**Kick-off: straight-side mechanical press for heavy blanking and coining**

Three customers who make brackets and forged blanks are wearing out their old presses. They want a straight-side mechanical stamping press that takes their present dies. We plan to build 24 a year, at a works cost below €220,000 each.

**Work**
- 2,500 kN, available from 5 mm above the bottom of the stroke; stroke at least 160 mm.
- At least 50 strokes a minute running continuously, with 20 kJ of work in each.
- Also hand-fed single strokes, 15 a minute through two shifts, in a shop at up to 40 °C.
- A double blank or forgotten part, up to 15 mm too high, must not break anything or use up a spare part.

**Dies (given)**
- Up to 900 mm wide and 600 mm deep; closed height 360 to 390 mm; upper half up to 450 kg.
- Held in T-slots 22 to DIN 650, above and below.
- The die truck's table sets between 850 and 1,000 mm above the floor.
- Slugs up to 100 mm across must leave at the front.

**Site**
- Floor space 3.4 x 3.4 m with doors shut, operator's controls included; 5.0 m clear height.
- The press arrives whole and is lifted by a 30 t crane.
- Supplies: 400 V three-phase, fused at 80 A; compressed air at 5.5 bar.

**Safety**
- EN ISO 16092 for the press and EN 60204-1 for its electrics. The front stays open for hand work. A hand reaching in at 2 m/s must find the slide stopped (EN ISO 13855), also with worn parts.

Layout, drive, materials, processes and suppliers are open. Please come back with a layout, the figures that settle it, and a plain list of what is met, missed or still to be tested.

**Design reasoning**

## What the press has to survive

Blunt tools need more than the nominal force, so I rate the press at 2,940 kN, 6 mm above bottom. With a 180 mm stroke at 60 a minute, the slide passes that point at about 0.215 m/s. The crank then needs 2,940 kN x 0.215 m/s / 6.28 rad/s = 101 kN m. I estimate 137 kN m with bearing friction.

The worst load comes when the overload protection trips, at about 3,260 kN. Frame and connection must take that.

## One closed frame

A frame in four pieces held by tie rods is easier to transport. At 2,500 kN with 30 % preload in hand, each of four rods carries about 810 kN, which means rods some 72 mm thick at 200 N/mm², plus machined joints at bed and crown. The crane can lift the whole press, so those joints buy nothing. A cast frame would need a pattern nearly 4 m high for 24 pieces a year. The cost aim decides for one weldment of S355 plate.

Each upright is a box: 60 mm inside, 25 mm outside, 30 mm front and rear. Side windows 450 x 360 mm let strip through. At the windows both uprights together keep about 165,000 mm² of steel, so the 3,260 kN of a trip gives 20 N/mm². That is low because stiffness governs here, not strength.

## A short crankshaft from front to back

A shaft running left to right would span about 1,300 mm between the uprights. At 2,500 kN its bending moment is 2,500 x 1.3 / 4 = 812 kN m, which asks for a 387 mm crankpin at the stress I accept. Running front to back, the bearings sit about 515 mm apart. Even at 2,940 kN the moment is 379 kN m, and a 300 mm pin sees 143 N/mm², or 158 at a trip; fatigue at its fillets and oil holes is still to be worked out.

Two connections would resist off-centre dies better, but double the crankpins and adjusters. For dies 900 mm wide I take one connection and guide the slide over a long length: bronze liners 670 mm long on hardened gibs of 920 mm. A plain crank also costs less than a knuckle or link drive.

The big-end shells are tin bronze. Less chamfers and oil groove, they bear on 213 x 300 mm, at 46 N/mm². The wrist bush carries 88 N/mm², so it is harder aluminium bronze.

## Energy and gearing

Giving up 20 kJ with under 15 % slowdown takes about 72 kJ of stored energy. A flywheel on the crankshaft at 50 rpm would need 5,250 kg m², or some 20 t in a rim of 0.51 m mean radius. One gear step of 93:20 runs the flywheel at 279 rpm instead, where a grey iron wheel 1,177 mm across stores roughly 120 kJ. A 30 kW motor drives it through a five-rib belt; 20 kJ at 60 strokes a minute takes 20 kW before friction.

## Clutch and brake on the fast shaft

On the pinion shaft the clutch needs 137 / 4.65 = 29.5 kN m instead of 137. Air at 5.5 bar on a 740/240 mm ring gives 212 kN, and 20 brake springs take back 85 kN. With friction of 0.35 on two faces at 410 mm mean radius, that leaves 36 kN m. The springs hold the brake at about 24 kN m when air fails.

Each start and stop makes roughly 28 kJ of heat, or 7 kW at 15 single strokes a minute. The clutch bodies are thin-walled ductile iron with 20 ribs, and a 2,300 m³/h fan blows at them. The piston has play on bore and pins so that it can run hotter than its neighbours.

## Shut height and overload inside the slide

A 220 mm screw under the connecting rod turns no further than its key allows; a bronze nut, worm wheel and gearmotor move the slide along it at 28 mm a minute, from 350 to 400 mm shut height.

A shear plate would be the cheapest overload device, but every double blank would use one up. The nut therefore stands on a 360 mm piston over oil charged to 250 bar. At 320 bar a dump valve opens and the slide yields 20 mm. The nut drops through the worm wheel on two feather keys, so the gearing stays in mesh.

Two air balancers of 240 mm bore lift 48 kN together, against an estimated 4 t of slide plus the die.

## Dies, slugs and hands

The bolster's top is 905 mm above the floor. Bolster and slide plate each have three T-slots 22 and four hydraulic clamps. The slide's clamps form two circuits, and either holds the upper die with 80 kN. Slugs fall through a 120 mm hole onto a chute sloped at 22 degrees.

The light curtain stands 304 mm in front of the slide plate. A palm-button stand serves hand work, and interlocked doors close the front cover and the rear bay.

## How the pieces are made

- **Frame plates:** flame, plasma or laser cut, welded and stress-relieved, then machined as one piece, so that bores and gib seats are true to each other.
- **Slide, rod, gear, flywheel and clutch bodies:** full-mould castings. Foam patterns suit 24 a year without permanent tooling. Castings get machining stock and rounded pockets.
- **Shafts, pins and screw:** 42CrMo4, turned or milled; running surfaces are hardened and ground where they need it.
- **Covers, doors and cabinet:** laser-cut and bent sheet.
- **Bought:** motors, rolling bearings, belt, linings, seals, valves, pumps, receivers, clamps and controls.

## Getting it together

The frame is finished and painted first. The main gear is lowered in from above and the crankshaft pushed into its splines from the front: its cheeks sweep 510 mm and pass the 520 mm bore, which the front bearing housing then closes. Pinion, flywheel and clutch follow from the rear, and the motor is lowered in from above.

The slide is built up on the bench with overload unit, adjuster and rod. The rear gibs go in, the slide enters low from the front and is lifted, the rod cap is bolted, and the front gibs follow. Then come bolster, roof, balancers, supply units, covers and wiring.

## Check against the brief

- **Force:** met by calculation for 2,500 kN at 5 mm: that takes 109 kN m at the crank, and the clutch gives 127 at 5 bar with linings worn 2 mm each. My 2,940 kN at 6 mm takes 137, which needs fresher linings or more air (169 at best); before release the clutch piston must grow or the rating fall.
- **Stroke and rate:** met, 180 mm and 60 a minute.
- **20 kJ a stroke:** not shown yet. At 60 a minute the work alone slows the flywheel by 9 % and takes 20 of the motor's 30 kW; friction in bearings, gibs and belt is still to be added. Slowdown to be tested.
- **15 single strokes a minute at 40 °C:** to be tested. The cooling rests on an assumed heat transfer.
- **15 mm too high:** 20 mm of yield is there, but at that height the piston drives out about 2,000 L/min and the dump valve is rated for 1,400. It needs a larger valve or a second one; the peak force while the valve opens is then to be tested. Afterwards the slide hangs 20 mm high until the chamber is recharged at the top of the stroke.
- **Dies:** met for size, T-slots and closed height (350 to 400 mm). The bolster's clamps reach only dies wider than 800 mm; narrower ones are bolted down in the middle slot. A 450 kg upper half and the slide weigh about 44 kN, but at 5 bar the balancers lift only 43, so they need a larger bore. Lifting is then to be tested, as the slide's mass is an estimate.
- **Die truck:** met, 905 mm.
- **Slugs:** the 120 mm hole passes them; sliding on the chute is to be tested.
- **Space:** met, about 3.0 x 3.0 m and 4.4 m high over the top relief valve.
- **Lift:** 25 t estimated, to be weighed.
- **Supplies:** current met, 63 A. Air at 5.5 bar leaves 0.5 bar for losses before the pressure switch stops the press; to be tested.
- **Reaching hand:** I estimate 0.14 s to standstill at the wear limit, so 280 mm against 304, too close to call on an estimate. To be measured at commissioning; above 0.152 s the curtain must move further out. Dies must stay within the slide plate.
- **Guarding:** missed. In automatic work an arm can be angled up under the lowest beam or down behind the highest, and in any work the side windows and the air unit's opening in the left wall are open to bystanders. Before release the press needs an interlocked guard below the curtain, a fixed one above it, a cover over the air unit's opening, and panels on the side windows that let only the strip through. The model has none of these. Still to be worked out are how the lower guard opens for the die arms and the truck at each die change, how it clears the clamp hoses, where its switch is wired, as the terminal row has no room for four more wires, and how the window panels are set to the strip's height.
- **EN ISO 16092 and EN 60204-1:** the first is missed until those guards are on; all else is to be assessed and tested on the first press.
- **Works cost:** not costed; parts and hours are to be added up against €220,000 before release. The welded frame, plain crank, single connection and foam patterns serve it.

The single connection remains a trade-off: dies that work off centre load the gibs and must run below full force.

design.py (build123d, millimetres) builds the pieces and their assembly, and ends with product, the parts list, where each made piece names the folder of its shop programs. Its other words: bodies: what moves as one, the first standing still; joins: how the copies of a body hold; joints: a tree, each at 0 in the pose drawn; stops: copies that meet at the end of a range; loops: pins that close a linkage; couples: gears, screws, belts and cables; springs: their two ends; cables: drawn only; order: each copy with the way it comes from, and how far; show: about six seconds of the product at work; yearly: how many are made in a year; spec: the ratings, loads, sizes and flows of such a product; drives: what moves each axis; tools: tool points with their payload; harnesses: wires and cables with their ends, holds and runs, cut to length. Part 1 of 12:

FILE: design.py
"""Straight-side single-point mechanical press: 2940 kN, 180 mm stroke, 60 strokes a minute."""

import math
from typing import NamedTuple

from build123d import *


# The origin is on the floor under the middle of the slide. A pair such as (620, 680) gives the two faces of a piece along one axis.
# Plates of the frame share the weldment's origin, from which it is machined; turning pieces lie about their own axis.

# ---- Ratings
FORCE = 2_940_000  # N, at RATING_POINT above bottom dead centre
RATING_POINT = 6
MID_STROKE_FORCE = 1_000_000  # N
STROKE = 180
STROKES_A_MINUTE = 60
ADJUST_DOWN, ADJUST_UP = 5, 45  # shut height 350 to 400, drawn at 355
OVERTRAVEL = 3  # from each limit sensor to the hard stop
STOP_DOWN, STOP_UP = ADJUST_DOWN + OVERTRAVEL, ADJUST_UP + OVERTRAVEL
AIR_BAR = 5.5
CHARGE_BAR, TRIP_BAR = 250, 320  # overload chamber
CLAMP_BAR = 250
UPPER_DIE_KG = 500

# ---- Fits, on the diameter
PRESS_FIT = 0.04  # pins, H7/s6
BUSH_FIT = 0.09  # large bushes, H7/r6
BUSH_CLOSURE = 0.08  # their bores close so much as they are pressed in, and are made that much larger
RING_FIT = 0.05  # bearing housing P7
DOWEL_FIT = 0.02
BEARING_FIT = 0.02  # shaft m6
NOSE_FIT = 0.06  # shaft p6, for a ring under heavy blows that nothing clamps
SLIP_FIT = 0.04
SPIGOT_FIT = 0.15  # large spigots, H7/f7
RUNNING_FIT = 0.1
EDGE, LEAD_IN = 1, 3  # chamfers
CENTRE_HOLE_DEPTH = 7  # 60 degrees, DIN 332
PAD_H, CAST_R = 5, 30  # machined pads stand proud of a casting; its pockets are round
JOURNAL_PLAY = 0.25  # 0.1 % of the journal
GIB_PLAY, GIB_SIDE_PLAY = 0.05, 0.1  # a face: front and rear, and at the sides, where the warm slide grows most
SLIDING_RING_FIT = 0.03  # a bearing ring that is pushed on by hand, g6
KEY_PLAY = 0.3  # over a key's back
SPLINE_ROOT_GAP, SPLINE_PILOT = 1, 25  # splines bear on their flanks; a plain length of the seat centres the hub
O_RING_SEAT = {2: (2.7, 1.5), 2.5: (3.3, 1.9), 3.5: (4.8, 2.8)}  # ISO 3601-2: width and depth for each cord
CLEARANCE = {4: 4.5, 5: 5.5, 6: 6.6, 8: 9, 10: 11, 12: 13.5, 16: 17.5, 20: 22, 24: 26, 30: 33}  # ISO 273 medium
PITCH = {4: 0.7, 5: 0.8, 6: 1, 8: 1.25, 10: 1.5, 12: 1.75, 16: 2, 20: 2.5, 24: 3, 30: 3.5}  # ISO 261 coarse
HEXAGON = {8: (13, 5.3, 6.8), 10: (16, 6.4, 8.4), 12: (18, 7.5, 10.8), 16: (24, 10, 14.8), 20: (30, 12.5, 18), 24: (36, 15, 21.5)}  # flats, head, nut

SOCKET_HEAD = {4: (7, 3), 5: (8.5, 4), 6: (10, 5), 8: (13, 6), 10: (16, 8), 12: (18, 10), 16: (24, 14), 20: (30, 17), 24: (36, 19), 30: (45, 22)}  # head, key
BUTTON_HEAD = {5: (9.5, 3), 6: (10.5, 4), 8: (14, 5), 10: (17.5, 6)}
G_EIGHTH, G_QUARTER, G_HALF, G_ONE, G_ONE_HALF = (9.73, 0.907), (13.16, 1.337), (20.96, 1.814), (33.25, 2.309), (47.8, 2.309)  # ISO 228 diameter and pitch
GLAND_M20, GLAND_M32, GLAND_M40 = (20, 1.5), (32, 1.5), (40, 1.5)  # EN 60423
GLAND_NUT = {GLAND_M20: (24, 4), GLAND_M32: (36, 5), GLAND_M40: (46, 5)}  # flats, height
PORT_DEPTH = {G_EIGHTH: 12, G_QUARTER: 17, G_HALF: 19, G_ONE: 26, G_ONE_HALF: 26, GLAND_M20: 20}

# ---- Frame
HALF_WIDTH, HALF_DEPTH, TOP = 1050, 590, 3800
HALF_GAP = 620  # between the uprights
BACK = 1410  # rear face of the flywheel housing
SEAT_CUT, SEAT_RIM = 2, 3  # seats are milled into the plates after welding: their depth, and the room round what they take
SIDE_T, INNER_T, UPRIGHT_T, POST_T, CAP_T, FOOT_T = 25, 60, 30, 20, 20, 30
SIDE_IN = HALF_WIDTH - SIDE_T
INNER_OUT = HALF_GAP + INNER_T
UPRIGHT_IN = HALF_DEPTH - UPRIGHT_T
SOLE_X = (HALF_GAP + SIDE_IN) / 2
SOLE_Z = (30, 80)
DECK_Z = (3060, 3080)
FOOT_TOP, FOOT_TOE, FOOT_NOSE = 575, 230, 140  # height, reach at the sole, reach at the top
FOOT_HOLE_D, FOOT_HOLE_OUT, FOOT_HOLE_Z = 45, 90, 190
OVAL_W, OVAL_H, OVAL_X, OVAL_Z = 155, 300, 825, 295
ANCHOR_D, ANCHOR_OUT = 42, 120
PAD_W, PAD_L = 380, 300
WINDOW_HALF, WINDOW_Z, WINDOW_R, WINDOW_LINER_T = 225, (900, 1260), 30, 8
WEB_Y = (265, 345)  # the cross plates of bed and crown, front and rear
BED_Z = (595, 735)
BED_RIB_X = (290, 350)
BED_HOLE_D = 160
CHUTE_MOUTH_HALF, CHUTE_MOUTH_Z = 265, (365, 512)
BED_PORTS, BED_PLUG = [(-85, 553), (85, 553), (-410, 455), (325, 455)], (495, 205)
CROWN_BOTTOM = 2580
GEAR_CASE_BOTTOM, GEAR_CASE_NECK, GEAR_CASE_SUMP, GEAR_PAN_T = 2080, 500, 200, 8
GEAR_WALL_Y, GEAR_WALL_BOTTOM = (HALF_DEPTH, 640), 2040
ROOF_Z, LEDGE_W, LEDGE_H = (3770, TOP), 30, 40
BELT_SLOT_X, BELT_SLOT_BACK = (-220, 610), 816
LUG_X, LUG_T, LUG_HOLE_D, LUG_HOLE = 715, 50, 65, (-115, -115)
LUG_OUTLINE = [(0, 0), (-200, 0, 70), (-200, -215, 60), (-120, -370, 30), (0, -370)]  # from the upright's top front edge
REAR_LUG_X, REAR_LUG, REAR_LUG_R = 400, 200, 70  # on the gear wall, behind the centre of mass
AIR_OPENING = [(780, 1263), (1385, 1263), (1385, 1487), (1090, 1487), (1090, 1440), (1000, 1440), (1000, 1400), (780, 1400)]
SERVICE_OPENING = ((720, 1335), (2420, 2950))
SIDE_HOLE_D = 20  # tapped, for feeds and guards
SIDE_PORTS = [(1120, z) for z in (1040, 1080, 1120)]  # on the left, for the air lines of a feed
SIDE_HOLES = (
    [(y, z) for y in (-140, 280) for z in (1575, 1822, 2070, 2222, 2456, 2690, 2924)]
    + [(70, z) for z in (1575, 2070, 2222, 2924)]
    + [(y, z) for y in (-210, 210) for z in (120, 325, 530)]
    + [(0, 120), (0, 530)]
    + [(y, z) for y in (-475, -245) for z in (3158, 3398)]
)

# ---- Crankshaft and main gear
CRANK_Z = 2950
THROW = STROKE / 2
JOURNAL_D, CRANKPIN_D, CRANKPIN_HALF = 250, 300, 120
CHEEK_D, CHEEK_OFFSET, CHEEK_Y, CRANK_FILLET, CRANK_CHAMFER = 400, 55, 170, 8, 5
OIL_Y, OIL_GROOVE, OILWAY_D, OIL_HOLE_D = 230, (10, 3), 10, 8  # station of the main bearings' feed; width and depth of ring grooves
MAIN_BUSH_D, MAIN_BUSH_FLANGE_D, MAIN_BUSH_SEAT_Y, END_PLAY = 290, 360, 182, 0.3
BOSS_D, BOSS_SPOT = 420, (20, 2)  # spot face of the oil port: across, deep
HOUSING_D, HOUSING_FLANGE_D, HOUSING_FACE_Y, HOUSING_SEAT_Y = 520, 610, -375, SEAT_CUT - WEB_Y[1]
GEAR_SEAT_D, GEAR_HUB_D, GEAR_HUB_Y = 240, 380, (350, 550)
GEAR_SPLINE = (16, 220, 22)  # straight-sided: teeth, root diameter, width; 61 N/mm2 on the flanks at the rated force
MODULE, GEAR_TEETH, PINION_TEETH, BACKLASH, PRESSURE_ANGLE = 12, 93, 20, 0.8, 20
GEAR_Y, GEAR_WEB_Y, GEAR_RIM_D = (360, 540), (420, 480), 980
GEAR_HOLE_D, GEAR_HOLE_CIRCLE = 170, 680
GEAR_RATIO, HOB_CORNER = GEAR_TEETH / PINION_TEETH, 0.2  # the radius at the tip of the hob, in modules
CRANK_END_Y = GEAR_HUB_Y[1] - 2
END_PLATE_D, END_PLATE_T = 300, 20
DRIVER_D, DRIVER_STEM_D, DRIVER_Y, DRIVER_SLOT = 45, 25, (535, 626), (8.1, 21)  # turns the cam switch through an Oldham disc
DRIVER_CUP, OLDHAM_DISC, TANG_W, TANG_H = (32, 13), (30, 13), 8, 7  # the disc floats 1 each way in the cup
DRIVER_FLOOR_Y = DRIVER_Y[0] - 3
CRANK_PORT_D, CRANK_COVER_D, CRANK_COVER_T, CRANK_COVER_SPIGOT = 320, 390, 12, 8
CRANK_COVER_Y = GEAR_WALL_Y[1] - SEAT_CUT
CAM_PILOT, CAM_WAY_D, CAM_SEAL = (60, 4), 25, (19, 32, 7)  # DIN 3760
CAM_SWITCH_D, CAM_SWITCH_L, CAM_SWITCH_FLANGE, CAM_SHAFT_D = 110, 110, (150, 8), 19

# ---- Pinion shaft, flywheel, clutch and brake
PINION_Z = CRANK_Z - MODULE * (GEAR_TEETH + PINION_TEETH) / 2
PINION_Y = (355, 545)
PINION_COLLAR_D, GRINDING_RELIEF = 120, (4, 0.4)  # DIN 509 E
NOSE_BEARING, NOSE_BEARING_Y = (100, 180, 46), 295  # NU 2220 C4: both its rings are tight
NOSE_STUB, CIRCLIP_GROOVE = 9, (3.15, 1.75)  # the shaft's end beyond the bearing; DIN 471: width and depth
CIRCLIP_D, CIRCLIP_T, CIRCLIP_GAP, CIRCLIP_EYE_D = 115, 3, 8, 3.5  # DIN 471 100 x 3, of even width
TAIL_BEARING, TAIL_BEARING_Y = (150, 225, 56), 580  # 23030
WHEEL_BEARING, WHEEL_BEARING_Y = (150, 225, 35), (730, 885)  # 6030
TAIL_HOUSING_D, TAIL_FLANGE_D, TAIL_NECK_D, TAIL_HOUSING_Y = 280, 400, 188, (TAIL_BEARING_Y, 670)
TAIL_RING, NOSE_RACE_D = (208, 274, 8), 119  # the tail bearing locates the shaft; the nose bearing's race slides in its rollers
TAIL_SEAT_Y, NOSE_RECESS = GEAR_WALL_Y[1] - SEAT_CUT, (160, NOSE_STUB + 3)
SLEEVE_D, SHAFT_SEAL = 170, (170, 200, 15)  # DIN 3760
CLUTCH_SEAT_D, CLUTCH_SPLINE = 140, (10, 125, 20)  # 55 N/mm2 on the flanks when the clutch slips
FLYWHEEL_PITCH_D, PULLEY_PITCH_D = 1170, 224
FLYWHEEL_Y, FLYWHEEL_WEB_Y, FLYWHEEL_HUB_Y = (700, 960), (800, 870), (720, 930)
FLYWHEEL_RIM_D, FLYWHEEL_HUB_D, FLYWHEEL_HOLE_D, FLYWHEEL_HOLE_CIRCLE = 860, 340, 100, 600
BELT_Y, BELT_RIBS = 760, 5
GROOVE_PITCH, GROOVE_W, GROOVE_ABOVE, GROOVE_BELOW, GROOVE_ANGLE = 19, 14, 3.5, 14, 38  # SPB, ISO 4183
CLUTCH_D, CLUTCH_BARREL_D, CLUTCH_PISTON_D, LINING_BORE = 880, 240, 740, 760
CLUTCH_HUB_Y, CLUTCH_WEB_Y, CLUTCH_WEB_D, CLUTCH_PLATE_Y = (920, 1120), 935, 380, (982, 1000)
CLUTCH_WALL, CLUTCH_RIBS, CLUTCH_RIB, CLUTCH_POCKET_R = 11, 20, 10, (12, 6)  # hub, piston and cylinder start and stop at each stroke: thin walls, deep ribs
HUB_POCKET_D, PISTON_POCKET_D, HUB_RIB_CREST = 390, (524, 704), [(440, 910), (480, 910)]
HUB_VENT_D, HUB_VENT_CIRCLE = 60, 660  # let the cooling air at the piston's ribs
LINING_T, DISC_T, CLUTCH_TRAVEL = 4, 12, 0.8
WEAR_TRAVEL = 2 * LINING_T + 0.5  # behind the piston: it can't land even with both brake linings gone
WEAR_LIMIT = LINING_T / 2  # of each lining; then the wear switch stops the press
WEAR_SWITCH_AT, WEAR_BRACKET_Y, WEAR_BRACKET_W = (445, 134), 1086, 36
PISTON_PLAY, PISTON_PIN_PLAY = 1, 0.5  # on the diameter: the piston may run 120 K warmer than cylinder and hub
PISTON_BUSH = (245, 50)  # it alone centres the piston, and loosens as that warms
PACK_T = DISC_T + 2 * LINING_T
CLUTCH_PACK_Y = CLUTCH_PLATE_Y[1]
PISTON_FACE_Y = CLUTCH_PACK_Y + PACK_T + CLUTCH_TRAVEL
BRAKE_PACK_Y = PISTON_FACE_Y + 18
CLUTCH_FLOOR_Y, CLUTCH_BACK_Y, CLUTCH_BACK_D = 1108, 1185, 410
PISTON_BACK_Y = CLUTCH_FLOOR_Y - WEAR_TRAVEL
CYLINDER_FLANGE_T, CYLINDER_WALL_D, CYLINDER_WALL_Y = 20, CLUTCH_PISTON_D + 2 * CLUTCH_WALL, (1105, 1130)
CYLINDER_FIN_D = CYLINDER_WALL_D + 4
UNION_Y, UNION_BOSS_D = 1205, 64
UNION_D, UNION_CASE_Y, UNION_BORE, UNION_STUD, UNION_ROTOR_L, UNION_COLLAR = 100, (25, 145), 36, 18, 78, (72, (42, 67))
EXHAUST_VALVE, EXHAUST_NECK, SILENCER = 86, 16, (80, 170)  # a cube on the union's port
HUB_O_RING, HUB_O_RING_Y = (234, 3.5), 1113  # ISO 3601
DISC_PIN_D, DISC_PIN_X, DISC_EAR_R = 50, 500, 60
DISC_BUSH_D, DISC_BUSH_COLLAR_D, DISC_BUSH_Y, DISC_BUSH_SLOT = 70, 80, (-6, 18), 54  # one bush is slotted, so that the hot disc can grow
DRIVE_PIN_Y, BRAKE_PIN_Y = (880, 1025), (1034, 1285)
BRAKE_PIN_SHANK_D, BRAKE_PIN_SHANK_Y, BRAKE_PIN_FLANGE_D = 90, 1090, 160
BRAKE_SPRING_D, BRAKE_SPRING_WIRE, BRAKE_SPRING_L, BRAKE_SPRINGS, BRAKE_SPRING_CIRCLE = 56, 9.5, 88, 20, 450
BRAKE_SPRING_FREE, BRAKE_SPRING_COILS, SPRING_POCKET_D = 115.5, 5.5, 58
BRAKE_SPRING_RATE = 81_500 * BRAKE_SPRING_WIRE**4 / (8 * (BRAKE_SPRING_D - BRAKE_SPRING_WIRE)**3 * BRAKE_SPRING_COILS)  # N/mm; 4130 N as fitted
PISTON_PIN_D, PISTON_PIN_Y, PISTON_PIN_CIRCLE, PIN_POCKET_Y, PIN_CHAMFER = 40, (950, 1078), 320, 1088, 2
BRIDGE_Y, BRIDGE_HALF, BRIDGE_LUG_W, BRIDGE_LUG_T = (1220, 1260), 100, 110, 30
AIR_WAY_D, AIR_WAY_Y, AIR_WAY_X = 18, 1160, 160
UNION_PIN, STAY_X, STAY_W, STAY_REACH, BRACKET_T, BRACKET_R = (10, 85), (70, 130), 50, 50, 4, 5

# ---- Main motor, IEC 200L B3
MOTOR_X, MOTOR_SHOULDER_Y = 450, 815
MOTOR_PLATE_Z, MOTOR_PLATE_HALF, MOTOR_PLATE_Y = (3130, 3155), 290, (880, 1320)
MAIN_MOTOR_H = 200  # shaft height
MAIN_MOTOR_A = 318  # foot holes' spacing across the shaft
MAIN_MOTOR_B = 305  # foot holes' spacing along the shaft
MAIN_MOTOR_C = 133  # shaft's shoulder to the first foot holes
MAIN_MOTOR_K = 18.5  # foot holes
MAIN_MOTOR_HA = 25  # foot thickness
MAIN_MOTOR_D = 55  # shaft diameter
MAIN_MOTOR_E = 110  # shaft length from its shoulder
MAIN_MOTOR_F = 16  # key width
MAIN_MOTOR_GA = 59  # shaft's underside to the key's top
MAIN_MOTOR_KEY = 100  # key length
MAIN_MOTOR_TAP = 20  # centre thread in the shaft's end
MAIN_MOTOR_AC = 397  # housing diameter over the fins
MAIN_MOTOR_LB = 660  # length behind the shaft's shoulder
MAIN_MOTOR_AD = 305  # axis to the top of the terminal box
MAIN_MOTOR_BOX = 210  # terminal box width and length
MOTOR_KEY, PULLEY_WASHER = (MAIN_MOTOR_F, 10, 6), (80, 10)
MOTOR_Z = MOTOR_PLATE_Z[1] + MAIN_MOTOR_H
BELT_CENTRES = math.hypot(MOTOR_X, MOTOR_Z - PINION_Z)
BELT_SLOPE = math.degrees(math.atan2(MOTOR_Z - PINION_Z, MOTOR_X))
JACK_STUDS, JACK_STUD_L = [(MOTOR_X + x, y) for x in (-250, 250) for y in (920, 1280)], 230
TAKE_UP = 80  # the motor rises so far on its studs, and sinks 28 to take the belt: their lock nuts are under the deck
GUARD_Y, GUARD_T = (644, 825), 2
FILLER, FILLER_Y = (210, 44, 190), GUARD_Y[1] + GUARD_T + 1
GUARD_OUTLINE = [(-240, DECK_Z[1]), (-240, 3200), (300, 3570), (630, 3570), (630, DECK_Z[1])]

# ---- Connection and shut-height adjustment
ROD_LENGTH = 665
CRANKPIN_Z = CRANK_Z - THROW  # bottom dead centre
WRIST_Z = CRANKPIN_Z - ROD_LENGTH
BIG_END_D, BIG_BUSH_D, BIG_LUG_HALF, BIG_LUG_H = 470, 340, 270, 135
ROD_BOLT_X, ROD_BOLT_SEAT = 228, 130
BIG_END_HALF = CRANKPIN_HALF - END_PLAY
SHELL_DOWEL, SHELL_DOWEL_OUT, SHELL_DOWEL_Y = (16, 40), 156, 50
SHANK_WEB, SHANK_POCKET = 100, [(85, -270), (60, -485)]  # half widths and stations of the I-section
SMALL_END_D, SMALL_END_HALF, WRIST_D, WRIST_BUSH_D = 300, 100, 180, 210
WRIST_BUSH_BORE = WRIST_D + RUNNING_FIT + BUSH_CLOSURE
SHANK_HALF = (150, 110)  # at the big end and at the small end
FORK_HALF_X, FORK_HALF_Y, FORK_BOTTOM_Z, FORK_FLOOR_Z = 150, 170, 1925, 2035  # 85 N/mm2 in the floor at the rated force
FORK_FILLET, SCREW_FILLET = 8, 15
FORK_TOP_Z, FORK_R = WRIST_Z + FORK_HALF_X, 120
FORK_OUTLINE = [(-FORK_HALF_X, FORK_BOTTOM_Z), (FORK_HALF_X, FORK_BOTTOM_Z), (FORK_HALF_X, FORK_TOP_Z, FORK_R), (-FORK_HALF_X, FORK_TOP_Z, FORK_R)]
KEEPER_T, KEEPER_HALF, KEEPER_Z = 12, 80, (WRIST_Z - 140, WRIST_Z - 75)
KEEPER_SLOT_Y = (-FORK_HALF_Y - KEEPER_T - END_PLAY, -FORK_HALF_Y)
SCREW_D, SCREW_PITCH, SCREW_TIP_Z = 220, 6, 1625
GUIDE_KEY, GUIDE_KEY_R, GUIDE_KEY_STEP = (32, 35, 11), 6, (20, 15)  # its nose is stepped down, to leave the screw room for the overload stroke
POT_D, POT_Z, POT_BORE, POT_FLOOR_Z, OVERLOAD_TRAVEL = 500, (1450, 1580), 360, 1495, 20
STOP_RING_Z, STOP_RING_BORE = (1575, 1645), 335  # takes the precharge of 2545 kN, so that the nut stays free; its screws, 12.9, are tightened to 6200 kN in all
STOP_RING_EYES = [(-236, 0), (236, 0)]
WELL_D, PISTON_RECESS_D, OVERLOAD_ACCESS_D = 504, 224, 44
POT_BAND = 22  # only its rim is tight in the slide: it is turned until it drops on its dowel, and then pressed home
OVERLOAD_PORT_Z, DUMP_WAY_D, DUMP_WAY_L, POT_DOWEL_AT = POT_FLOOR_Z - 3, 25, 120, (0, 220)  # 22 L/s leave at the rating point, for 18 bar at each throat
DUMP_VALVE, DUMP_VALVE_Y, DUMP_VALVE_UP = 130, -385, 25  # a cube on a pad of the slide; its middle lies so far above the port
DUMP_NOSE, DUMP_O_RING, DUMP_O_RING_IN = (40, 30), (36, 2.5), 12  # its nose is plugged into the cylinder: diameter, depth
DUMP_LEAD_IN = (44, 7.5)  # 15 degrees, for the O-ring: ISO 3601-2
DUMP_NOSE_Y, DUMP_PAD_Z = DUMP_NOSE[1] - POT_D / 2 - EDGE, (1450, 1570)
OVERLOAD_TANK, TANK_WALL, TANK_FLANGE_T, TANK_DIP_AT, TANK_FILLER_AT = (120, 420), 2, 8, 230, 370  # 4.3 L, filled to 1.5; a full dump is 2 L
NUT_D, NUT_Z = 300, (1620, 1800)
NUT_KEY, NUT_KEY_Z = (20, 12, 7.5), (1670, 1750)  # two feather keys, DIN 6885: on a trip the nut drops through the wheel
RETAINER_D, RETAINER_T, RETAINER_SPIGOT, RETAINER_DISH = 610, 50, 45, (250, 420, 5)
RETAINER_FLATS, RETAINER_SHIM_T, NUT_END_PLAY = 560, 1, 0.3  # the shim is chosen with the chamber charged
RETAINER_TOP = NUT_Z[1] + RETAINER_T
RETAINER_MOUTH = 12  # a cone that takes the fillet under the fork
RETAINER_STEP_Y, RETAINER_STEP_T = WEB_Y[0] - 5, 25  # its rear edge stays under the gear case at the top of the stroke, also after a trip
WHEEL_HUB_D, WHEEL_HUB_Z = 340, (STOP_RING_Z[1], NUT_Z[1] - RETAINER_SPIGOT - 0.5)  # the wheel stays between stop ring and retainer
GUIDE_WAY_Z = (RETAINER_TOP - GUIDE_KEY[1] - STOP_DOWN, RETAINER_TOP - GUIDE_KEY_STEP[1] + STOP_UP + OVERLOAD_TRAVEL + GUIDE_KEY_R + EDGE)  # its lower end is the hard stop
GUIDE_KEY_TIP = GUIDE_KEY[2] - SCREW_D / 2 - 0.2
WORM_MODULE, WHEEL_TEETH, WHEEL_FACE, WORM_PITCH_D, WORM_TURNS = 6, 60, 50, 60, 6
WORM_LEAD, WORM_SHAFT_D, WORM_BACKLASH = math.pi * WORM_MODULE, 44.5, 0.4
WORM_X, WORM_Z = (WORM_MODULE * WHEEL_TEETH + WORM_PITCH_D) / 2, 1695
WORM_BEARING, WORM_BEARING_Y = (40, 80, 18), 278  # 6208
WORM_COVER_D, WORM_COVER_T, WORM_COVER_RECESS = 130, 12, 68
ROLLERS = {NOSE_BEARING: (22, 16), TAIL_BEARING: (18, 26)}  # diameter, and number in a row
BEARING_CORNER = {NOSE_BEARING: 2.1, TAIL_BEARING: 2.1, WHEEL_BEARING: 2.1, WORM_BEARING: 1.1}
SETTER_FLANGE, SETTER_SPIGOT, SETTER_CIRCLE, SETTER_SHAFT = (200, 11), (130, 4), 165, (20, 40)  # flange FF165, IEC 60072
SETTER_AXIS_Y, SETTER_D, SETTER_Z, SETTER_BOX_X, SETTER_BOX_Z = -130, 156, (85, 355), (70, 135), (120, 210)  # its motor stands on a bevel gearbox
SMALL_KEY, SETTER_RECESS = (6, 6, 3.5), SETTER_SPIGOT[1] + 0.5
OVERLOAD_PUMP_AT, OVERLOAD_PUMP = (-170, 1700), (220, 110, 120)
PUMP_AIR_PORT, PUMP_SUCTION_AT = (-60, -58, 70), (18, -20)
DOG_AT, DOG = (-135, 2000), (44, 12, 20)  # on the fork; two sensors on the slide end the adjustment
SENSOR_THREAD, SENSOR_L, SENSOR_GAP, SENSOR_REACH = (18, 1), (46, 65), 3, 5
SENSOR_HOLE, SENSOR_SLOT = 18.5, 22.5  # each is set 2 up or down between its two nuts
SENSOR_BRACKET_X, SENSOR_BRACKET_W = (-222, -176), 50
SENSOR_ZS = (DOG_AT[1] + DOG[2] / 2 + ADJUST_DOWN, DOG_AT[1] - DOG[2] / 2 - ADJUST_UP)  # each switches as the dog's leading edge reaches its middle

# ---- Slide, gibs, bolster
BOLSTER_HALF_X, BOLSTER_HALF_Y, BOLSTER_Z = 570, 450, (BED_Z[1], 905)
BOLSTER_SLOTS, BOLSTER_HOLE_D = (-435, 0, 435), 120
BOLSTER_FRONT_HOLES, SLIDE_FRONT_HOLES = [(-375, 820), (375, 820)], [(-530, 1330), (530, 1330)]  # M12, for stops and sensors of the die
LIFTER_X, LIFTER_W, LIFTER_H = 235, 36, 45
DIE_ARM_W, DIE_ARM_T, DIE_ARM_FORK = 135, 25, 35
SLIDE_PLATE_HALF_Y, SLIDE_PLATE_Z, SLIDE_SLOTS = 400, (1260, 1355), (-235, 0, 235)
T_THROAT, T_HEAD, T_LIP, T_DEPTH = 22, 38, 28, 44  # T-slot 22, DIN 650
CLAMP_Y, CLAMP_SIZE, CLAMP_NIPPLE = 310, (70, 90, 65), (18, 14, 30)
COUPLER_X, COUPLER_Z, COUPLER_H = 490, 785, 45
MANIFOLD_X, MANIFOLD_Z, MANIFOLD = 390, 1320, (70, 25, 36)
GALLERY_D, GALLERY_Y, LIFTER_GALLERY = 8, 200, (300, 820)  # drilled oil ways of clamps and lifters
CLAMP_FEED_X, LIFTER_FEED_X, SLIDE_FEED_X = -100, -170, 300
SECOND_FEED_X, SECOND_GALLERY = 180, (-50, 1335)  # the slide's second clamp circuit crosses above the first
PLATE_DOWEL, PLATE_DOWEL_X = (25, 60), 450
DOWEL_SLOT_L, DOWEL_SLOT_W, DOWEL_SLOT_DEPTH, DOWEL_SLOT_R = 28, 25.1, 32, 10  # over the right-hand dowel, for the error in the distance of the two
SLIDE_HALF_X, SLIDE_FOOT_HALF_Y, SLIDE_FOOT_Z, SLIDE_WAIST_Z = 533, 380, 1470, 1585
SLIDE_CORE_HALF_X, SLIDE_CORE_HALF_Y, SLIDE_TOP, SLIDE_WALL = 330, 300, 2330, 35
SLIDE_RIM_Z, SLIDE_RIM, SLIDE_WINDOW_D, SLIDE_WINDOW_Z, SLIDE_CAP = 1825, 15, 160, 2060, 80
WING_X, WING_Y, WING_BOTTOM = 595, (150, 240), 1660
LINER_T, FACE_LINER_X, LINER_L = 10, 543, SLIDE_TOP - WING_BOTTOM
LINER_SCREWS, LINER_GROOVES, LINER_GROOVE, LINER_LAND = (-315, -190, 190, 315), (-150, -50, 50, 150), (6, 1.5), 8
WIPER_T = 6
GIB_X, GIB_Z, GIB_SCREW_Y = 540, (1650, 2570), 302
GIB_SHIM_T = 2  # each gib is set sideways by its shims, and to front and rear by push and pull screws in a jack bar
JACK_BAR_X, JACK_BAR_Y, JACK_BAR_L, JACK_GROOVE_R = (565, 630), (350, 395), 860, 20  # let into the upright
GIB_JACK_X, GIB_PUSH_Z, GIB_PULL_Z, GIB_PUSH_L = 590, 290, 335, 80
GIB_PORT_Y, GIB_WAY_X, GIB_WAY_D = 275, 612.5, 5
GIB_CORNER, GIB_RELIEF_D = (WING_X + LINER_T + GIB_SIDE_PLAY, WING_Y[1] + LINER_T + GIB_PLAY), 4  # where its two ways meet
GIB_SEAT_X, GIB_SEAT_HALF, GIB_SEAT_Z, GIB_SEAT_R = HALF_GAP + SEAT_CUT, 490, (GIB_Z[0] - SEAT_RIM, GIB_Z[1] + SEAT_RIM), 40

# ---- Balancers
BALANCER_X, BALANCER_BORE, BALANCER_D, BALANCER_FLANGE_D = 465, 240, 260, 335
BALANCER_HEAD_Z, BALANCER_PISTON_Z, BALANCER_FLANGE_T, BALANCER_LID_T = (3390, 3450), (3470, 3520), 20, 15
BALANCER_ROD_D, ROD_THREAD, ROD_RELIEF, ROD_NUT = 50, (42, 3), (6, 2.2), (65, 21)  # relief DIN 76; thin nut, flats and height
BALANCER_ROD_Z, ROD_FLATS, ROD_FLATS_Z = (SLIDE_TOP - 65, BALANCER_PISTON_Z[1] + 26), 46, (SLIDE_TOP + 20, SLIDE_TOP + 65)
BALANCER_SPIGOT, GUIDE_BUSH, BALANCER_PORT_Y, BALANCER_WAY_Y = 6, (65, 40), 125, 80
LID_VENT_D, LID_VENT_CIRCLE = 11, 80

# ---- Piston and rod seals
SEAL, SEAL_SQUEEZE = (7.5, 10), 0.7  # depth and width of the groove; each lip stands so far beyond it
CLUTCH_SEAL_Y, OVERLOAD_SEAL_Z, ROD_SEAL_Z, PISTON_SEAL_Z = 1082, 1535, BALANCER_HEAD_Z[0] + GUIDE_BUSH[1], 3490

# ---- On top
PLATFORM_Y, PLATFORM_HALF_X, PLATFORM_HALF_Y, PLATFORM_Z = 80, 355, 275, (4050, 4080)
PLATFORM_MOUNTS = [(x, PLATFORM_Y + y) for x in (-270, 270) for y in (-190, 190)]
MOUNT_SPRING_D, MOUNT_SPRING_WIRE, MOUNT_SPRING_TURNS, MOUNT_SEAT, MOUNT_STUD_L = 100, 20, 6, 3, 360
MOUNT_SEAT_D = MOUNT_SPRING_D + 1
DRUM_D, DRUM_T, DRUM_H, VENT_D = 350, 3, 225, 200
FILTER_D, FILTER_BORE, FILTER_SPIGOT, CASE_VENT = 300, 170, 15, (30, 3700)  # the element in the drum; the gear case's way to it: diameter, height
# air receivers: diameter, length over the heads, axis above the feet, places of the saddles, half the bolt spacing
BALANCE_TANK, BALANCE_TANK_AT = (400, 1020, 290, (-270, 200), 130), (-860, 110)
SURGE_TANK, SURGE_TANK_AT = (175, 560, 140, (-110, 140), 50), (750, -60)
CLUTCH_TANK, CLUTCH_TANK_AT = (320, 1120, 200, (-200, 160), 110), (-455, 3580)
SADDLE_T, SADDLE_BOLT_OUT, PORT_BOSS, HOSE_TAIL_H = 10, 35, 15, 40
TANK_PORTS = {  # along the axis, the angle from the side opposite the feet, thread
    BALANCE_TANK: {"relief": (-368, 0, G_HALF), "hose": (-330, 55, G_HALF), "feed": (-100, 180, G_QUARTER), "drain": (50, 180, G_QUARTER),
                   "left": (260, 90, G_ONE), "right": (340, 90, G_ONE)},
    SURGE_TANK: {"relief": (-201, 0, G_HALF), "hose": (-20, -90, G_HALF), "drain": (40, 180, G_QUARTER)},
    CLUTCH_TANK: {"relief": (-260, 0, G_HALF), "feed": (305, 90, G_QUARTER), "drain": (45, 90, G_QUARTER), "valve": (425, 90, G_ONE)},
}
TANK_STANDPIPES = {CLUTCH_TANK: {"valve": 260, "feed": 110}}  # from the port's face: air is drawn from the top, and water stays for the drain

# ---- Covers and doors
COVER_T, COVER_HALF, COVER_Z = 3, 720, (1450, 3260)
COVER_FACE = -HALF_DEPTH - COVER_T
DOOR_W, DOOR_H, DOOR_DEPTH, DOOR_Z, DOOR_T, DOOR_GAP = 760, 860, 20, 2450, 2, 0.5
DOOR_FRAME_W, DOOR_FRAME_H, DOOR_FRAME_T, DOOR_LAP = 860, 970, 6, 20
DOOR_SEAT = COVER_FACE - DOOR_FRAME_T
LATCH_X, LATCH_RISE, LATCH_D = 330, 190, 54
LATCH_REACH, LATCH_RAMP = DOOR_DEPTH + DOOR_GAP + DOOR_FRAME_T, (14, 7)
HINGE_D, HINGE_L, HINGE_PIN_D, HINGE_OFF, HINGE_RISE = 16, 80, 9, 9, 300
SIDE_COVER_OUTLINE = [(400, 3300), (400, 2060), (1005, 1770), (1400, 1770), (1400, 3075), (585, 3075), (585, 3300)]
SIDE_COVER_T = 6
SIDE_FACE = -HALF_WIDTH - SIDE_COVER_T
HATCH_Y, HATCH_Z, HATCH_LAP = (710, 1365), (185, 905), 45
HANDLE_Y, HANDLE_Z, HANDLE_L, HANDLE_OUT, HANDLE_D = (900, 1200), 790, 120, 40, 12
REAR_GUARD_HALF, REAR_GUARD_Z = 680, (1600, 3055)
REAR_VENT, REAR_VENT_PITCH, REAR_VENTS, REAR_VENT_Z = (180, 8), (210, 20), (5, 18), 2800  # 0.13 m2
CLUTCH_FAN_Z, CLUTCH_FAN_D, CLUTCH_FAN_HUB_D, CLUTCH_FAN_DEPTH, CLUTCH_FAN_PLATE = 1980, 306, 100, 120, 400  # blows in at the clutch
CLUTCH_FAN_PLUG_AT, CLUTCH_FAN_PLUG_HOLE = (-175, -90), 30
GATE, GATE_FRAME, GATE_Z, GATE_LATCH_RISE = (1220, 935), (1420, 1015), (FOOT_TOP + REAR_GUARD_Z[0]) / 2, 250  # shuts the bay behind the dies
GATE_WINDOW, GATE_PANE, GATE_PANE_T = (920, 680), (1020, 780), 6
GATE_WIDER = (GATE[0] - DOOR_W) / 2  # latches and switch lie as far from its edge as on the front door
SCREEN_FLANGE, SCREEN_GAP, GROMMET_Z, GROMMET = 45, 3, 2420, (35, 45, 51, 11)  # grommet: bore, hole, lips, length
DOOR_SWITCH, DOOR_SWITCH_HOLES, DOOR_SWITCH_X, ACTUATOR_X, ACTUATOR_PAD_T = (25, 13, 88), 78, 373, 343, 25
DOOR_SEAL, DOOR_SEAL_IN = (10, 22), 10
CHUTE_HALF, CHUTE_LIP, CHUTE_L, CHUTE_SLOPE, CHUTE_TIP = 255, 40, 730, 22, (-590, 272)
CHUTE_SCREW_AT, CHUTE_EAR = (290, -30), 34  # the cleat's ears stand out beside the chute

NAME_PLATE, NAME_PLATE_Z, RATING_PLATE, RATING_PLATE_Z = (690, 2, 128), 3612, (195, 1, 130), 1710

# ---- Ladder
LADDER_X, LADDER_Y, LADDER_Z, LADDER_END_X = -1200, (985, 1355), (1585, 3135), -1010
RAIL_D, RAIL_WALL, RAIL_BEND = 33.7, 3.2, 80
RAIL_PLUG = (RAIL_D - 2 * RAIL_WALL, 15)
RAIL_RUN = [(0, 0, LADDER_Z[0]), (0, 0, LADDER_Z[1]), (LADDER_END_X - LADDER_X, 0, LADDER_Z[1])]
RUNG_D, RUNG_PITCH, RUNGS, FIRST_RUNG_Z, RUNG_SHORT = 25, 300, 5, 1635, 13
STAY_Z, LADDER_PAD, LADDER_PAD_T = FIRST_RUNG_Z, (60, 120), 10

# ---- Controls and fittings
CURTAIN_X, CURTAIN_FRONT, CURTAIN_Z, CURTAIN_FOOT = (565, 665), -725, (890, 1490), (40, 505)
CURTAIN_BAR, CURTAIN_BAR_Y = (31, 34, 600), -704  # the lowest beam lies level with the bolster
MONITOR_AT, MONITOR, MONITOR_STAND = (893, 1765), (275, 55, 310), (270, 80, 335)
MONITOR_BEZEL, MONITOR_WINDOW, MONITOR_SCREEN_UP, MONITOR_BEZEL_DOWN = (245, 240), (215, 130), 58, 42
MONITOR_PAD_D, MONITOR_KEY_D, MONITOR_KEYS_Z = 36, 14, -92  # cursor pad and keys under the screen
MONITOR_KEYS = [(-70, 0), (-45, 0), (45, 0), (88, -11), (88, 11)]
MONITOR_SCREEN, MONITOR_BED, MONITOR_SQUEEZE = (212, 3, 127), 1.5, 0.3  # the glass, the gasket under it, and how far its edge presses that in
SOCKET_BOX_AT, SOCKET_BOX = (820, 1178), (100, 100, 215)
SOCKET_LID, STAND_PLUG = (70, 4, 150), (34, 70)
PANEL_AT, PANEL, PANEL_T, PANEL_FRAME_T = (1200, -560, 1550), (280, 156, 800), 2, 4
FASCIA_W, FASCIA_H, FASCIA_T = 224, 764, 2
FASCIA_Y = PANEL_AT[1] - PANEL[1] - PANEL_FRAME_T - FASCIA_T
DISPLAYS, DISPLAY = [(0, 340), (0, 270), (0, 205), (0, 145)], (144, 48)  # on the fascia, from its middle
METERS, METER = [(-52, 40), (52, 40)], (72, 72)
DIALS, DIAL_D = [(-52, -60), (52, -60)], 72
PANEL_BUTTONS = [(x, z) for x in (-72, -24, 24, 72) for z in (-200, -255)] + [(-72, -140), (72, -140), (24, -335), (72, -335)]
PANEL_KEY, PANEL_STOP = (0, -140), (-55, -335)
DEVICE_HOLE, DEVICE_THREAD = 22.5, 22  # IEC 60947-5-1
BEZEL_LAP, CLIP_BARB, PALM_GUARD_T = 4, 0.6, 3
SHELF_Z, SHELF_X, SHELF_T, SHELF_FRONT = (988, 1130), 1320, 6, -700
PANEL_FOOT = (210, 70, 20)
COUNTER_AT, COUNTER, COUNTER_DISPLAY = (1138, -490, 2116), (176, 100, 150), (88, 4, 62)
HOLDER_AT, HOLDER, SAFETY_BLOCK = (1120, -470, 580), (140, 130, 90), (100, 440)
SAFETY_PLUG_AT, PLUG_HOOK_AT, BLOW_VALVE_AT = (-805, 1265), (-725, 1345), (-885, 805)
BLOW_PORT_D = 24
GLANDS = [(-785, 800), (917, 705), (745, 1345)]
HOSE_D, CONDUIT_D, CLIP_WALL, CLIP_SCREW_OUT = 23, 16.6, 4, 24
HOSE_CLIPS_AT, CONDUIT_CLIP_AT = [(-450, -315), (50, -315)], (-860, 672)
GLAND_THREAD, GLAND_H, FITTING_THREAD_L = GLAND_M20[0], 32, 12
CLUTCH_VALVE_AT, CLUTCH_VALVE, SOLENOID = (510, 3225), (130, 55, 140), (36, 35, 28)
JUNCTION_AT, JUNCTION = (960, 2855), (420, 35, 420)
JUNCTION_WALL, JUNCTION_R, JUNCTION_SEAL = (4, 30), 10, (10, 3)  # the seal as it is glued on
JUNCTION_X, JUNCTION_ENTRY_Y, JUNCTION_LID_ENTRY = SIDE_FACE - JUNCTION_WALL[1] / 2, {1: 790, -1: 950}, (1000, 2690)  # glands above, below and in the lid
JUNCTION_LOOM_AT, JUNCTION_STUD_AT, JUNCTION_STRIP_AT, JUNCTION_STRIP, JUNCTION_WAYS = (800, 2860), (830, 2720), (935, 2860), (150, 20, 24), (12, 10)
LADDER_SWITCH_Y, LADDER_SWITCH_Z, LADDER_ARM_X, LADDER_ARM = 900, 2435, -1235, 40
STAND_AT, STAND_BASE, STAND_BASE_T = (1340, -1120), (670, 420, 60), 4
STAND_POST, STAND_POST_WALL, STAND_GUSSET = 60, 5, (105, 150, 6)
DESK, DESK_TOP, DESK_T = (680, 120, 114), 758, 2
PALM_X, DESK_BUTTONS, STAND_GLAND_Z = 275, (-195, -135, -75, 125, 190), 320

# ---- Inside the controls, and the sensors
DEVICE_DEPTH, INSTRUMENT_DEPTH, DEVICE_PITCH = 45, 70, 4.5
BOARD, BOARD_R, BOARD_Z, BOARD_HOLE_D, BOARD_THREAD, BOARD_POST = (170, 110, 1.6), 3, 1720, 4.3, (4, 0.7), (7, 12, 6)  # the post's flats, height and stud
BOARD_HOLES = [(x, y) for x in (-79, 0, 79) for y in (-49, 49)]
BOARD_PLUGS = {"J1": -40, "J2": 20, "J3": -40, "J4": 40, "J5": 55}  # along the edge; J3 and J4 are on the upper one
PANEL_LOOM_AT, PANEL_LEAD_AT, PANEL_STUD_AT = (1110, 1450), (1110, 1880), (1110, 1350)  # on the box's back
PANEL_TIE_AT, COUNTER_TIE_AT = (1310, 1700), (1090, 1700)
SOCKET_BOX_WALL, SOCKET_BOX_BOSS, SOCKET_INSERT, SOCKET_WAY = 4, 22, (26, 20), (1225, 40)  # the way through the upright: height, diameter
LEAD_WAY_D, BLOW_SOLENOID_X = 16, 48
GAUGE_AT, GAUGE, GAUGE_HOLES, GAUGE_PAD_T = (660, 1100), (25, 16, 100), 80, 12  # strain links on the rear of the uprights
SLIDE_BOX_AT, SLIDE_BOX, SLIDE_BOX_PORTS = (40, 1735), (40, 25, 160), (45, 15, -15, -45)
LEVEL_SWITCH_AT, LEVEL_SWITCH, PUMP_BOX = (15, -130), (30, 30), ((60, 110), (70, 150), (430, 520))  # on the oil unit

# ---- Cabinet and supply units
# Places in the cabinet are (along, up) from its middle; a third figure is the height over the chassis plate.
CABINET_Y, CABINET_Z, CABINET, CABINET_T, CABINET_END_T = 900, 1450, (1000, 330, 1400), 2, 3
CABINET_BOTTOM, CABINET_TOP = CABINET_Z - CABINET[2] / 2, CABINET_Z + CABINET[2] / 2
CABINET_FRAME_T, CABINET_FRAME_W, CABINET_HINGE_RISE, CABINET_LATCH_RISE = DOOR_FRAME_T, 45, 520, 400
CHASSIS, CHASSIS_T, CHASSIS_OFF, CHASSIS_EYES, CHASSIS_EYE_D = (880, 1280), 3, 20, [(-200, 610), (200, 610)], 25
CHASSIS_BOLTS = [(x, z) for x in (-415, 0, 415) for z in (-615, 615)]
INVERTER_AT, INVERTER_SIZE, INVERTER_HOLES, INVERTER_PITCH = (-185, 120), (230, 265, 560), (206, 582), 23
SINK_DEPTH, SINK_BACK_T, SINK_WAYS, SINK_FIN, SINK_FAN = 95, 4, 15, 4, (76, 30)  # two fans blow up through the sink
INVERTER_PORTS = {"mains": (-62, 175), "motor": (65, 175), "resistor": (0, 125), "earth": (-62, 125), "control": (0, 235)}  # in its underside
POWER_X, BREAKER_Z = -370, 330
BREAKER_SIZE, BREAKER_POLES, BREAKER_HOLES, BREAKER_LUG = (76, 130, 70), 25, 90, (21, 41)
ISOLATOR_OUT, ISOLATOR_DRIVE, ISOLATOR_PLATE, ISOLATOR_SHAFT_D, ISOLATOR_HOLES = 95, (70, 45), (88, 14), 10, 68
RESISTOR_AT, RESISTOR, RESISTOR_FOOT = (1220, 1190), (200, 340, 150), 25
VENT_X, VENT_RISE, VENT_HOLE, VENT_GRILLE, VENT_WALL, VENT_MAT_T = -185, 480, 292, (323, 25), 3, 15  # the fan blows in below, and the air leaves above
VENT_SLOT = (8, 12, 23)  # too narrow for a finger; pitch, rows
FAN_D, FAN_HUB_D, FAN_DEPTH, FAN_BLADES = 200, 80, 120, 7  # 370 m3/h through both mats take away 1.1 kW, 0.9 of it the inverter's, at 9 K
DIN_RAIL, RAIL_L, SHORT_RAIL_L, RAIL_GAP = (35, 7.5), 380, 100, 0.5  # EN 60715
CONTROL_X, RAIL_ZS, DUCT_ZS = 200, (450, 230, 10, -210), (560, 340, 120, -100)
DUCT, DUCT_WALL, DUCT_SLOT, DUCT_L = (40, 80), 2, (10, 20), 400  # slots: width, pitch
RISER_DUCT_L, RISER_DUCT_XS = DUCT_ZS[0] - DUCT_ZS[-1] + DUCT[0], (CONTROL_X - (DUCT_L + DUCT[0]) / 2, CONTROL_X + (DUCT_L + DUCT[0]) / 2)  # 400 V, 24 V
SHORT_RAILS_AT = [(POWER_X, 540), (POWER_X, 130), (POWER_X, -60), (RISER_DUCT_XS[0], -260)]
RAIL_GEAR = {  # width, depth and height; the terminals of each of its two rows, and their pitch
    "Mains terminals": ((64, 62, 60), 4, 16),
    "Distribution block": ((80, 62, 80), 3, 25),
    "Contactor": ((55, 135, 114), 3, 17),
    "Motor terminals": ((73, 50, 48), 14, 5.2),
    "Circuit breaker": ((53.4, 75, 85), 3, 17.8),
    "Power supply": ((65, 120, 125), 4, 7.5),
    "Load protector": ((36, 95, 90), 5, 6),
    "Motor starter": ((45, 95, 90), 8, 5),
    "Safety relay": ((45, 120, 99), 8, 5),
    "Press controller": ((100, 120, 99), 18, 5),
    "Controller": ((110, 80, 100), 20, 5),
    "Signal module": ((70, 80, 100), 12, 5),
    "Potential block": ((48, 40, 45), 13, 3.5),
    "Terminal row": ((343, 40, 45), 98, 3.5),
    "End stop": ((6, 40, 45), 0, 0),
}
RAIL_GROUPS = [  # rail, the group's middle from the rail's, and what stands between its two end stops
    ("Short rail-1", 0, ["Mains terminals"]),
    ("Short rail-2", 0, ["Distribution block"]),
    ("Short rail-3", 0, ["Contactor"]),
    ("Short rail-4", 0, ["Motor terminals"]),
    ("Mounting rail-1", -70, 4 * ["Circuit breaker"]),
    ("Mounting rail-1", 125, ["Power supply", "Load protector"]),
    ("Mounting rail-2", -130, 2 * ["Motor starter"]),
    ("Mounting rail-2", 80, ["Safety relay", "Safety relay", "Press controller"]),
    ("Mounting rail-3", 15, ["Controller", "Signal module"] + 3 * ["Potential block"]),
    ("Mounting rail-4", 0, ["Terminal row"]),
]
GEAR_SHOULDER, GEAR_NOSE, ENTRY_LEVEL, ENTRY_DEPTH = 0.7, 0.6, 40, 2  # shares of depth and height; wires enter at half the depth, or at this level if it is lower
TAP_PITCH, COIL_LEVEL, BUS_PORT = 6, 115, (-30, -18)
EARTH_BAR_AT, EARTH_BAR, EARTH_WAYS = (-280, -480), (150, 20, 20), (4, 24)
EARTH_STUD, EARTH_LUG = (8, 25, 18), (6, 8)  # thread, height, collar; the two faces between which the lug lies
SHELL_STUD_AT, SHELL_TIE_AT, DOOR_STUD_AT, DOOR_TIE_AT = (-620, 190), (-480, 250), (-400, 0), (-400, -150)  # on the side wall (up, height), and in the door
FAN_TIE_AT = (-260, -150)
FRAME_STUD_AT, DECK_STUD_AT, PLATE_STUD_AT, DESK_STUD_AT = (620, 520), (40, 1100), (200, 1100), (60, 35)

EARTH_LOOP_Y = (DECK_STUD_AT[1], DECK_STUD_AT[1] + 120)  # the motor plate's lead follows the belt's take-up
CABLE_RAIL_Z, CABLE_RAIL, CABLE_RAIL_T, CABLE_RAIL_FOOT = -440, (380, 50, 20), 3, 30
TIE_MOUNT = (28, 6)
TAP_WAY_X, EARTH_WAY_X, DRIVE_WAY_X, FAN_WAY_Z = -314, -426, -55, -600  # ways of wires outside the ducts
CHASSIS_TIES = {"+z": [(TAP_WAY_X, 470), (EARTH_WAY_X, 220), (EARTH_WAY_X, -250), (DRIVE_WAY_X, -30), (DRIVE_WAY_X, 450)], "+y": [(-180, FAN_WAY_Z), (-370, FAN_WAY_Z)]}
COIL_WAY_Z, COIL_WAY_XS, COIL_TIE_XS = -200, (-100, -216, -330), (-150, -285)  # under the inverter: down to the plate, up to the inverter, up to the contactor
POWER_LEVEL, SIGNAL_LEVEL = 20, 50  # in the ducts
DUCT_FORKS, DUCT_LEAVE = range(60, 301, 120), (12, 28)  # where bundles part, and between what distances from the duct's middle a branch runs straight out
OIL_UNIT_AT, OIL_UNIT = (-830, 1030), (300, 480, 330)
CLAMP_PUMP_AT, CLAMP_PUMP = (1190, 960), (340, 240, 360)
AIR_PANEL_X, AIR_PANEL_Z, AIR_UNIT_AT = (-1020, -660), (1180, 1560), (-780, 1400)

# ---- Ways of the motor cables and the clutch hose
MOTOR_CABLE_D, SETTER_CABLE_D, LEAD_D, CAM_CABLE_D, SENSOR_CABLE_D, STAND_CABLE_D = 24, 12, 9, 7.3, 5.2, 18
MOTOR_CABLE_Y, SETTER_CABLE_Y, PUMP_CABLE_Y, CABINET_GLAND_X = 780, 850, 890, 1250
CABLE_PORTS, CABLE_PORT_Z = [(720, 930), (980, 1290)], (440, 580)  # in the right side plate: power, signals
CLEAT, CLEAT_Z = (130, 40, 30), range(900, 2901, 500)
RISER_X, RISER_Y = SIDE_IN - CLEAT[1] / 2, (MOTOR_CABLE_Y + SETTER_CABLE_Y) / 2
UPRIGHT_PORT, UPRIGHT_PORT_D, DECK_PORT_D = (930, 2350), 90, 70
LOOP_GLAND_AT = (SETTER_AXIS_Y - SLIDE_CORE_HALF_Y, 2480)  # in the inner plates
VALVE_PORT_DOWN, VALVE_PORT_D = 30, 60
VALVE_PORT = (CLUTCH_VALVE_AT[0], CLUTCH_VALVE_AT[1] - VALVE_PORT_DOWN)
UNION_PORT = (62, 105)  # from the axis, and along it
GROMMET_AT = (UNION_Y + UNION_PORT[1], GROMMET_Z)
CLUTCH_LEADS_D, BRIDGE_TIE_X = 16, 340  # the cables of cam switch, wear switch and fan pass one grommet

# ---- Ways of the control looms
LOOM_D, LOOM_NECK_D, JUNCTION_CONDUIT_D, GLAND_NECK_D, GLAND_SOCKET = 31, 24, 22, 13, 24  # conduits 23 and 16, the ways behind them, and how deep they sit
LOOM_GLAND_X, LOOM_GLAND_YS, LOOM_CLIP_OUT = 1200, range(960, 1241, 70), 28
CROWN_LOOM_Y, CROWN_LOOM_ZS, SERVICE_LOOM_Y, SERVICE_LOOM_ZS = 950, (900, 1400, 1900), 660, (600, 1200, 1800, 2400)
UPRIGHT_CLIP_AT, PANEL_CLIPS_AT, PANEL_RISER_AT = (-200, 620), [(450, 660), (-50, 660)], (-330, 1150)
DOOR_GLAND_AT, DECK_CLIPS_AT = (-530, 2330), [(0, 1050), (400, 1310)]
SLIDE_CLIP_AT, COVER_TIE_X, GAUGE_TIES_AT = (-200, 1800), 470, [(715, 1000), (715, 450), (-GAUGE_AT[0], 450)]
GATE_TIES_AT = [(1100, 1000), (-880, 1000), (-720, 950)]  # inside the left side plate and the left rear post
CABLE_TRAY_Y, CABLE_TRAY, CABLE_TRAY_T, TRAY_TIE_XS = 720, (1340, 160, 40), 2, (500, 0, -500)
TRAY_LANES = {"gauge": (-62, SENSOR_CABLE_D), "left": (-28, LOOM_D), "service": (20, LOOM_D), "pump": (57, LEAD_D)}  # from its middle, and what lies there

# ---- Air, oil and hydraulic lines
PIPE_D, PIPE_WALL, PIPE_BEND = 28, 3, 56  # EN 10305-4, in cutting-ring fittings 28 L to ISO 8434-1
PIPE_BORE = PIPE_D - 2 * PIPE_WALL
PIPE_NUT, PIPE_NECK_D, PIPE_STOP, ELBOW_OUT = (41, 25, 45), 36, 29, 65  # the nut's flats and its two faces; where the pipe ends
PIPE_CLAMP, PIPE_CLAMP_X, ROOF_PIPE_HOLE = (30, 70, 30), 300, (44, 195)  # one half, DIN 3015
AIR_TUBE_D, OIL_TUBE_D, CLAMP_HOSE_D = 12, 6, 9
AIR_FITTING_H, OIL_FITTING_H, CHECK_VALVE_H, REGULATOR_H, SWIVEL = 26, 18, 60, 100, (18, 40)
VALVE_INLET = (CLUTCH_VALVE_AT[0], CLUTCH_VALVE_AT[1] + VALVE_PORT_DOWN)
HAND_HOLE = ((770, 985), (3190, 3320))  # behind the clutch valve
TUBE_GLAND_XS, TUBE_GLAND_Z = (960, 900, 840, 780, 720), 1550  # into the uprights
AIR_LOOP_Z, CLAMP_LOOP_ZS = 2330, (1900, 2020)
AIR_BLOCK_AT, AIR_BLOCK, AIR_AXIS_OUT, AIR_UNIT_HALF, AIR_GALLERY_D = (-965, 1370), (50, 80, 260), 50, 115, 14
NIPPLE_L = AIR_UNIT_AT[0] - AIR_UNIT_HALF - AIR_BLOCK_AT[0] - AIR_BLOCK[0] / 2
AIR_BLOCK_PORTS = {"ejector": -100, "clamp pump": -60, "overload pump": -20, "switch": 30, "balancers": 80}  # from its middle
METERING_Z, METERING, METERING_OUT, METERING_PORTS = 3480, (60, 50, 160), WEB_Y[0] - OIL_Y, (-54, -18, 18, 54)
NOZZLE_AT, NOZZLE_D, NOZZLE_L, NOZZLE_BORE, NOZZLE_JETS, JET_D = (200, 3560), 14, 170, 5, (55, 105, 155), 2
